**Kick-off: hanging rack for hobby horses**

Families who buy our toys end up with stick horses leaning in corners and tack on the floor. We want a floor-standing hanging rack, styled as a small stable, for children of four and up. It holds three horses with their gear and isn't fixed to the wall.

**Horses.** Sticks are 20 to 25 mm thick. Each horse weighs up to 0.5 kg and balances about 0.7 m above the floor. Sticks stand at least 170 mm apart, centre to centre, where they are held, lean no more than 3 degrees, and lift out with one hand.

**Gear.** Each horse has a bridle, a halter and a lead rope, so nine pieces hang at the front. Allow 10 N a piece, straps bundled up to 10 mm thick, and 250 mm of hanging length clear of the floor. Any shelf takes 30 N of brushes and rosettes; round handles up to 20 mm thick must not roll off the front.

**Strength.** One and a half times these loads does no damage. With everything loaded, no front edge sags more than 1 mm. With all tack hung, horses in and shelves empty, the rack must not tip forward on a floor 3 degrees out of level.

**Size.** At most 700 mm wide, 320 mm deep and 450 mm high over everything that sticks out, and 3.5 kg.

**Delivery.** It ships flat, with contents no more than 40 mm thick in a 700 x 450 mm carton. A parent builds it without tools or glue, and there is no loose metal for a child to find. It must survive being taken apart and rebuilt five times.

**Use.** Dry, heated rooms.

**Business.** 500 a year, in small batches. This is a mid-priced product: cost matters, but it has to look good in a bedroom.

**Shop.** We are a small wooden-goods workshop with saws, a lathe, a CNC router, a laser cutter, presses, sanding and a spray booth. Our suppliers cover solid timber, sheet goods, wire, textiles, hardware and moulded plastics.

## Design

**What the horses and tack ask for**

1. **Load cases.** The front edge under the tack is the hard one: nine pieces at 10 N plus half of a 30 N shelf load, 105 N in all. The horses stand on the floor, so the rack only steadies them.

**Keeping three sticks upright**

2. **Two thin shelves with holes in line.** A single block could hold the sticks. But with 27 mm holes, a 20 mm stick has 7 mm of room, and 3 degrees of lean needs 7 / tan 3° = 134 mm of depth. That won't ship in a 40 mm carton. Two 6 mm shelves at 280 mm pitch span 286 mm over their outer faces. That allows easy 30 mm holes: a 20 mm stick leans 10 / 286, or 2.0 degrees.

3. **Stalls at 196 mm pitch.** Three of them make 588 mm between the sides, and 600 mm over them.

4. **A case of panels.** A frame of bars would be lighter, but without glue its corners would have to resist racking. Here the back panel does that, and it also holds the shelves' rear edges. The sides are 250 x 400 mm. Each has a 10 mm relief underneath, so the case stands on four feet. The rear ones are 35 mm long. The front ones are 61 mm long: they reach 26 mm ahead of the side, level with the hooks' noses, to keep the rack from tipping.

**One sheet for nearly everything**

5. **6 mm plywood, uncoated.** The 6 mm pieces cover about 0.73 m². At 680 kg/m³ that is 0.73 x 0.006 x 680 = 3.0 kg. The same case in 9 mm plywood would weigh 4.5 kg, and in 12 mm pine about 4.4 kg; both are over the limit. Crossed plies also suit small hooks and tabs, which would have short grain in solid wood.

6. **Laser cutting.** At 500 a year no press tool pays. The router would round the slots' inner corners, and the keys need a 1.6 mm slit. The laser does every piece, so everything is a flat outline with square through-cuts. Sheet thickness varies, so each batch is gauged and sorted to 0.1 mm either way, and the slots are cut to suit.

**A front edge that carries the tack**

7. **A rail on edge at each shelf.** Each rail is 600 mm long and 6 mm thick. It stands 12 mm above its shelf, more than the 10 mm radius of the thickest handle. The lower rail is 30 mm high and centred on its shelf. The upper one carries the tack, so it reaches 20 mm further down and is 50 mm high. Five shelf tabs press into it, and its ends sit in closed slots in the sides, so it can't come off forwards.

8. **Rail strength.** The weakest section is at the middle notch, over a tab slot, with a section modulus of 1,457 mm³. If the rail carries the load alone, 105 N x 588 mm / 8 = 7,700 N·mm, which gives 5.3 MPa, or 8 MPa at one and a half times the load. I allow 36 MPa.

9. **Flat hooks halved into the rail.** Turned pegs would need no notches. But an unglued peg would be held only by friction in a 6 mm thick rail, and a forward tug on the tack could pull it out. A J-shaped hook sits in a 6 mm deep notch, with its shank against the rail's front and a heel behind. Its load pushes it home. The throat is 12 mm wide for 10 mm of strap, and its floor is 312 mm above the ground.

10. **Hook strength.** The bridge over the notch is 8 x 6 mm, with a section modulus of 64 mm³. Even if it took the whole moment, 15 N x 27 mm / 64 = 6.3 MPa. The stress from its grip on the rail comes on top.

**Locking it by hand**

11. **Keyed tabs at the sides.** Screws need tools and are loose metal. Plain wedges can shake out. So the shelves and back have tabs that pass through the sides, and each takes a plywood spring clip. The tab's eye starts 1.9 mm inside the side's outer face, so a pull goes from the side into the key and then into the 5.9 mm bar at the tab's end. Pinching the legs releases the key.

12. **Keys of 4 mm plywood.** A T-shaped slit leaves 4 mm walls that bend. Each barb, when free, stands 0.5 mm beyond the eye's end. The legs meet after 0.8 mm each, which limits a hard pinch.

13. **Back keys go in from behind.** From the front, a 13 mm head would leave only 12 mm to the next shelf tab, too little for a thumb.

14. **Crush ribs against rattling.** The sides' slots for the rails and back, and the rails' slots for the shelf tabs, have a small rib at each end, 0.1 mm tight on the tab's cut edges. The grip therefore doesn't depend on sheet thickness. The shelves' slots in the sides and back have 0.2 mm of play, so they go together easily.

**Making 500 kits**

- 28 pieces in seven shapes: 2 sides, 1 back, 2 identical shelves, 1 plain rail, 1 notched rail, 9 hooks and 12 keys.
- Gauge the sheet, then cut a trial tab, hook and key to set the beam offset.
- Cut holes and slots before outlines, and nest hooks in the offcuts between panels.
- Wipe off soot and pack flat.
- Bought in: plywood sheet only.

**Building it in the bedroom**

1. Press a rail onto each shelf's front tabs.
2. Push both shelves' rear tabs into the back, the notched rail uppermost with its notches up.
3. Slide one side over the six eyed tabs and two rail ends. Click in four keys from above and two from behind.
4. Do the same with the other side.
5. Stand it up and press the nine hooks into their notches.

**Check against the brief**

- **Size: met.** 620 of 700 mm over the tabs, 283 of 320 mm from hook noses to rear keys, 400 of 450 mm high.
- **Mass: met.** About 3.0 of 3.5 kg.
- **Sticks: met** for 170 mm and 3 degrees. 196 mm apart, or 186 mm at worst with the play in the holes; they lean 2.0 degrees at 20 mm thick and 1.0 at 25 mm, and lift straight out.
- **Tack: met.** Nine hooks, 12 mm throats for 10 mm straps, 312 mm to the floor for 250.
- **Handles: met** at the front, with a 12 mm edge. A handle can still drop through an empty stick hole. The holes need plugs, which aren't in the model yet.
- **Overload: met by the sums** for the rail, at 8 MPa against 36; not shown for the hook until the stress of a 0.2 mm grip is added. To be tested on the whole rack. A hard sideways knock can break a hook. A deeper bridge would have to stand higher above the rail or cut deeper into it. This stays open until one of them is drawn.
- **Sag: not shown yet**, and to be measured under load. An upper rail only 30 mm high would sag 5 x 105 x 588³ / (384 x 9,000 x 13,500) = 2.3 mm by itself, before its notches and slots, and about 2 mm with the shelf's help. So it is 50 mm high. Its weakest section has a second moment of area of 35,200 mm⁴. Even if the rail were as weak as that all along, it would sag 5 x 105 x 588³ / (384 x 9,000 x 35,200) = 0.9 mm. With all 30 N of brushes against the rail it would be 1.0 mm, and months of load can add 80% in creep. The true sag has to be worked out notch by notch with both; if it passes 1 mm, the rail must be deeper. With 15 N on its rail, the lower shelf sags about 0.3 mm, or 0.7 mm with 30 N. Creep can take that past 1 mm, so its rail may have to be deeper too.
- **Tipping: to be tested.** The rack rights itself with 29.5 N x 176 mm, plus 90 N x 10 mm for tack lying against the hooks' noses: 6,100 N·mm. By the sums it tips at about 10 degrees without horses, and at about 7 with three leaning forward. Front feet that ended at the sides' front edge would leave only 3,000 N·mm, and with three horses leaning forward the rack would tip at a little over 3 degrees. Reaching out to the noses adds no overall depth. Horses' heads that hang forward of their sticks take 15 N·mm of the margin for each millimetre, so the test needs real horses.
- **Flat pack: met.** Four layers of 6 mm make 24 of 40 mm before wrapping, on 620 x 400 of 700 x 450 mm.
- **No glue or metal: met. No tools: not shown.** A hook should need about 45 N to press on, an estimate to be tested. Its 0.1 mm grip runs from 0 to 0.2 mm across a batch, so some will be loose until loaded and some stiff, at about 90 N. The rails need a narrower band, or the hooks a springier heel.
- **Five rebuilds: to be tested.** The ribs and barbs will wear, and the strain in the keys' walls has to be worked out.
- **Cost: not costed.**
- **Rooms: met.** Bare plywood suits dry, heated ones. **Looks: open** until the buyer has judged a sample.

design.py (build123d, millimetres) builds the pieces and their assembly, and ends with product, the parts list, where each made piece names the folder of its shop programs. Its other words: bodies: what moves as one, the first standing still; joins: how the copies of a body hold; order: each copy with the way it comes from, and how far; carries: the load of its use; yearly: how many are made in a year; spec: the ratings, loads, sizes and flows of such a product.

FILE: design.py
"""Flat-pack plywood stable for three hobby horses: keyed tabs, no glue, no metal."""
from build123d import *


# Sheet: each batch is gauged, and every slot, eye and catch follows its true thickness
PLY, KEY_PLY = 6, 4
PLY_BAND = 0.1  # a batch is sorted to this much either way

# Fits
PLAY = 0.2  # in slots and under the keys' barbs
GRIP = 0.1  # interference of ribs on tabs, hooks on the rail and keys' legs in their eyes
RIB = 1  # radius of a crush rib
LEAD_IN = 0.5  # chamfer on what enters a slot

# Case
WIDTH, DEPTH, HEIGHT = 600, 250, 400
TAB = 30  # width of the tabs of shelves and back
INSIDE = WIDTH - 2 * PLY
SIDE_X = (WIDTH - PLY) / 2

# Sides
SIDE_ROUND = 50
FOOT, RELIEF = 35, 10  # the front foot has a toe as well
TOE, TOE_HEIGHT, TOE_ROUND = 26, 40, 20  # level with the hooks' noses, against tipping

# Back
BACK_Y = 241
BACK_BOTTOM = 30

# Shelves
LOWER_Z, SHELF_PITCH = 53, 280
UPPER_Z = LOWER_Z + SHELF_PITCH
SHELF_ZS = (LOWER_Z, UPPER_Z)
STALLS = 3
STALL_PITCH = INSIDE / STALLS
STICK_HOLE = 30  # for hobby-horse sticks of 20 to 25
FRONT_TABS = 5
FRONT_PITCH = (INSIDE - TAB) / (FRONT_TABS - 1)
LOCK_YS = (38, 198)  # eyed tabs

# Rails; their ends run through the sides and finish flush
RAIL_Y, RAIL_HEIGHT = 11, 30
RAIL_DROP = 20  # the hook rail reaches this much further down, against sag
LIP = (RAIL_HEIGHT - PLY) / 2  # above the shelf
NOTCH = LIP / 2  # hook and rail are halved into each other

# Hooks
HOOKS, HOOK_PITCH = 9, 66
HOOK_HEIGHT, HOOK_FLOOR = 50, 12
BRIDGE = 8  # over the notch's floor
SHANK, THROAT, NOSE, HEEL = 12, 12, 10, 14
NOSE_HEIGHT, NOSE_ROUND, HOOK_ROUND = 28, 2, 1

# Keys
HEAD_HEIGHT = 13
HEAD_ROUND = 6
NECK = 18  # over both legs
SLIT, SPRING = 4, 4  # the cross of the T-slit and the wall that bends around it
LEG_GAP = 1.6  # the legs meet before a pinch overstrains the wall
CATCH, BARB_LAND = 0.5, 1  # how far a barb bends on its way in, and its flat
TIP_TAPER = 0.8
TIP_LENGTH = 5
KEY_X = (WIDTH + KEY_PLY) / 2

# Eyed tabs: the eye starts inside the side, so that only the key stands between the side and the tab's end
TAB_OUT, TAB_ROUND = 10, 6
EYE = 6
EYE_X = WIDTH / 2 + KEY_PLY + PLY_BAND - EYE / 2  # the key just slides in, and its legs stay free to spring


def ribbed_slot(length):
    """Slot along X with a crush rib at each end: it grips a tab's cut edges, whatever the sheet's thickness."""
    with BuildSketch(mode=Mode.PRIVATE) as slot:
        Rectangle(length + 2 * PLAY, PLY + PLAY)
        with GridLocations(length - GRIP + 2 * RIB, 0, 2, 1):
            Circle(RIB, mode=Mode.SUBTRACT)
    return slot.sketch


def eyed_tabs(places):
    """Tabs that reach through both sides at each place, with an eye for a key at each end."""
    with BuildSketch(mode=Mode.PRIVATE) as tabs:
        with Locations([(0, place) for place in places]):
            RectangleRounded(WIDTH + 2 * TAB_OUT, TAB, TAB_ROUND)
            with GridLocations(2 * EYE_X, 0, 2, 1):
                Rectangle(EYE, NECK - GRIP, mode=Mode.SUBTRACT)
    return tabs.sketch


def make_side():
    """X runs back from the front edge, Y up from the floor."""
    with BuildPart() as side:
        with BuildSketch() as flat:
            Rectangle(DEPTH, HEIGHT, align=Align.MIN)
            fillet(flat.vertices().group_by(Axis.Y)[-1].sort_by(Axis.X)[0], SIDE_ROUND)
            Rectangle(TOE, TOE_HEIGHT, align=(Align.MAX, Align.MIN))
            fillet(flat.vertices().group_by(Axis.X)[0].sort_by(Axis.Y)[-1], TOE_ROUND)
            with Locations((DEPTH / 2, 0)):
                SlotOverall(DEPTH - 2 * FOOT, 2 * RELIEF, mode=Mode.SUBTRACT)
            with Locations([(y, z) for y in LOCK_YS for z in SHELF_ZS]):
                Rectangle(TAB + PLAY, PLY + PLAY, mode=Mode.SUBTRACT)
            with Locations([(BACK_Y, z) for z in SHELF_ZS]):
                add(ribbed_slot(TAB), rotation=90, mode=Mode.SUBTRACT)
            for z, drop in ((LOWER_Z, 0), (UPPER_Z, RAIL_DROP)):
                with Locations((RAIL_Y, z - drop / 2)):
                    add(ribbed_slot(RAIL_HEIGHT + drop), rotation=90, mode=Mode.SUBTRACT)
        extrude(amount=PLY / 2, both=True)
    return side.part


def make_back():
    """X runs across from the middle, Y up from the floor."""
    with BuildPart() as back:
        with BuildSketch():
            with Locations((0, BACK_BOTTOM)):
                Rectangle(INSIDE, HEIGHT - BACK_BOTTOM, align=(Align.CENTER, Align.MIN))
            add(eyed_tabs(SHELF_ZS))  # level with the shelves
            with Locations([(0, z) for z in SHELF_ZS]), GridLocations(STALL_PITCH, 0, STALLS, 1):
                Rectangle(TAB + PLAY, PLY + PLAY, mode=Mode.SUBTRACT)
        extrude(amount=PLY / 2, both=True)
    return back.part


def make_shelf():
    """Upper and lower are alike. X runs across from the middle, Y back from the sides' front edge."""
    with BuildPart() as shelf:
        with BuildSketch() as flat:
            with Locations((0, (RAIL_Y + BACK_Y) / 2)):
                Rectangle(INSIDE, BACK_Y - RAIL_Y - PLY)
            add(eyed_tabs(LOCK_YS))
            with Locations((0, RAIL_Y)), GridLocations(FRONT_PITCH, 0, FRONT_TABS, 1):
                Rectangle(TAB, PLY)
            with Locations((0, BACK_Y)), GridLocations(STALL_PITCH, 0, STALLS, 1):
                Rectangle(TAB, PLY)
            rows = flat.vertices().group_by(Axis.Y)
            chamfer(rows[0] + rows[-1], LEAD_IN)
            with Locations((0, DEPTH / 2)), GridLocations(STALL_PITCH, 0, STALLS, 1):
                Circle(STICK_HOLE / 2, mode=Mode.SUBTRACT)
        extrude(amount=PLY / 2, both=True)
    return shelf.part


def make_lower_rail(drop=0):
    """The origin lies level with the shelf's middle; a drop lowers the bottom edge only."""
    with BuildPart() as rail:
        with BuildSketch() as flat:
            with Locations((0, -drop / 2)):
                Rectangle(WIDTH, RAIL_HEIGHT + drop)
            chamfer(flat.vertices(), LEAD_IN)
            with GridLocations(FRONT_PITCH, 0, FRONT_TABS, 1):
                add(ribbed_slot(TAB), mode=Mode.SUBTRACT)
        extrude(amount=PLY / 2, both=True)
    return rail.part


def make_hook_rail():
    """The lower rail, grown downwards, with a notch for each hook."""
    with BuildPart() as rail:
        add(make_lower_rail(RAIL_DROP))
        with BuildSketch():
            with Locations((0, (RAIL_HEIGHT - NOTCH) / 2)), GridLocations(HOOK_PITCH, 0, HOOKS, 1):
                Rectangle(PLY + PLY_BAND, NOTCH)
        extrude(amount=PLY / 2, both=True, mode=Mode.SUBTRACT)
    return rail.part


def make_hook():
    """The origin lies in the middle of the notch's floor; the nose points to -X."""
    jaw = (PLY - GRIP) / 2
    shank = -PLY / 2 - SHANK
    nose = shank - THROAT - NOSE
    heel = PLY / 2 + HEEL
    sole = NOTCH - LIP + PLAY  # the heel leans in, and grips the rail just above the shelf
    bottom = BRIDGE - HOOK_HEIGHT
    floor = bottom + HOOK_FLOOR
    tip = bottom + NOSE_HEIGHT
    with BuildPart() as hook:
        with BuildSketch() as flat:
            Polygon((shank, BRIDGE), (shank, floor), (nose + NOSE, floor), (nose + NOSE, tip), (nose, tip),
                    (nose, bottom), (-jaw, bottom), (-jaw, 0), (jaw + PLAY, 0), (jaw, sole + LEAD_IN),
                    (jaw + LEAD_IN, sole), (heel, sole), (heel, BRIDGE), align=None)
            for level, radius in ((BRIDGE, HOOK_ROUND), (tip, NOSE_ROUND), (floor, HOOK_ROUND), (bottom, HOOK_ROUND)):
                fillet(flat.vertices().filter_by_position(Axis.Y, level, level), radius)
        extrude(amount=PLY / 2, both=True)
    return hook.part


def make_key():
    """Spring clip; the origin lies in the middle of the tab's eye, the head toward +Y."""
    leg = NECK / 2
    barb = leg - GRIP / 2 + CATCH
    catch = -PLY / 2 - PLAY
    tip = catch - TIP_LENGTH
    slit = PLY / 2 + HEAD_HEIGHT - SPRING - SLIT / 2
    with BuildPart() as key:
        with BuildSketch() as flat:
            with Locations((0, PLY / 2)):
                Rectangle(TAB, HEAD_HEIGHT, align=(Align.CENTER, Align.MIN))
            fillet(flat.vertices().group_by(Axis.Y)[-1], HEAD_ROUND)
            Polygon((0, tip), (leg - TIP_TAPER, tip), (barb, catch - BARB_LAND), (barb, catch),
                    (leg, catch), (leg, PLY / 2), (0, PLY / 2), align=None)
            mirror(about=Plane.YZ)
            with Locations((0, slit)):
                SlotOverall(TAB - 2 * SPRING, SLIT, mode=Mode.SUBTRACT)
                Rectangle(LEG_GAP, slit - tip, align=(Align.CENTER, Align.MAX), mode=Mode.SUBTRACT)
        extrude(amount=KEY_PLY / 2, both=True)
    return key.part


if __name__ == "__main__":
    side, shelf, hook, key = make_side(), make_shelf(), make_hook(), make_key()
    ACROSS, ALONG, FROM_BEHIND = (90, 0, 0), (90, 90, 0), (90, 90, -90)
    hook_xs = [(i - (HOOKS - 1) / 2) * HOOK_PITCH for i in range(HOOKS)]
    key_places = []
    for x in (-KEY_X, KEY_X):
        key_places += [Location((x, y, z), ALONG) for z in SHELF_ZS for y in LOCK_YS]
        key_places += [Location((x, BACK_Y, z), FROM_BEHIND) for z in SHELF_ZS]  # clear for a thumb
    assembly = Compound(children=[
        Location((-SIDE_X, 0, 0), ALONG) * side,  # Side-1
        Location((SIDE_X, 0, 0), ALONG) * side,  # Side-2
        Location((0, BACK_Y, 0), ACROSS) * make_back(),  # Back-1
        Location((0, 0, LOWER_Z)) * shelf,  # Lower shelf-1
        Location((0, 0, UPPER_Z)) * shelf,  # Upper shelf-1
        Location((0, RAIL_Y, LOWER_Z), ACROSS) * make_lower_rail(),  # Lower rail-1
        Location((0, RAIL_Y, UPPER_Z), ACROSS) * make_hook_rail(),  # Hook rail-1
        *[Location((x, RAIL_Y, UPPER_Z + RAIL_HEIGHT / 2 - NOTCH), ALONG) * hook for x in hook_xs],  # Hook
        *[place * key for place in key_places],  # Key
    ])

hooks = [f"Hook-{i + 1}" for i in range(HOOKS)]
locked = 2 * ["Lower shelf-1", "Lower shelf-1", "Upper shelf-1", "Upper shelf-1", "Back-1", "Back-1"]
keys = [f"Key-{i + 1}" for i in range(len(locked))]
folders = {"Side": "side", "Back": "back", "Lower shelf": "shelf", "Upper shelf": "shelf",
           "Lower rail": "lower_rail", "Hook rail": "hook_rail", "Hook": "hook", "Key": "key"}

product = {
    "name": "Plywood stable for three hobby horses",
    "yearly": 500,
    "pieces": {
        name: {"folder": folder, "material": "plywood", "finish": "birch plywood"} for name, folder in folders.items()
    },
    "bodies": {"stand": []},
    "joins": [
        ["Lower rail-1", "Lower shelf-1", "press"],
        ["Hook rail-1", "Upper shelf-1", "press"],
        *[[panel, side, "press"] for panel in ("Back-1", "Lower rail-1", "Hook rail-1") for side in ("Side-1", "Side-2")],
        *[[hook, "Hook rail-1", "press"] for hook in hooks],
        *[[key, panel, "snap"] for key, panel in zip(keys, locked)],
    ],
    "order": [
        {"group": "lower tray", "steps": [
            {"put": ["Lower shelf-1"]}, {"put": ["Lower rail-1"], "from": [0, -1, 0], "travel": 20}]},
        {"group": "upper tray", "steps": [
            {"put": ["Upper shelf-1"]}, {"put": ["Hook rail-1"], "from": [0, -1, 0], "travel": 20}]},
        {"put": ["Back-1"]},
        {"put": ["@lower tray"], "from": [0, -1, 0], "travel": 20},
        {"put": ["@upper tray"], "from": [0, -1, 0], "travel": 20},
        {"put": ["Side-1"], "from": [-1, 0, 0], "travel": 30},
        {"put": keys[:4], "from": [0, 0, 1], "travel": 20},
        {"put": keys[4:6], "from": [0, 1, 0], "travel": 20},
        {"put": ["Side-2"], "from": [1, 0, 0], "travel": 30},
        {"put": keys[6:10], "from": [0, 0, 1], "travel": 20},
        {"put": keys[10:], "from": [0, 1, 0], "travel": 20},
        {"put": hooks, "from": [0, 0, 1], "travel": 60},
    ],
    "carries": [
        {"on": hooks, "newtons": 10 * HOOKS},
        {"on": ["Lower shelf-1"], "newtons": 30},
        {"on": ["Upper shelf-1"], "newtons": 30},
    ],
    "spec": {
        # over tabs, hooks and keys
        "size": [WIDTH + 2 * TAB_OUT, BACK_Y - RAIL_Y + PLY + SHANK + THROAT + NOSE + HEAD_HEIGHT, HEIGHT],
        "grams": 3010,
    },
}
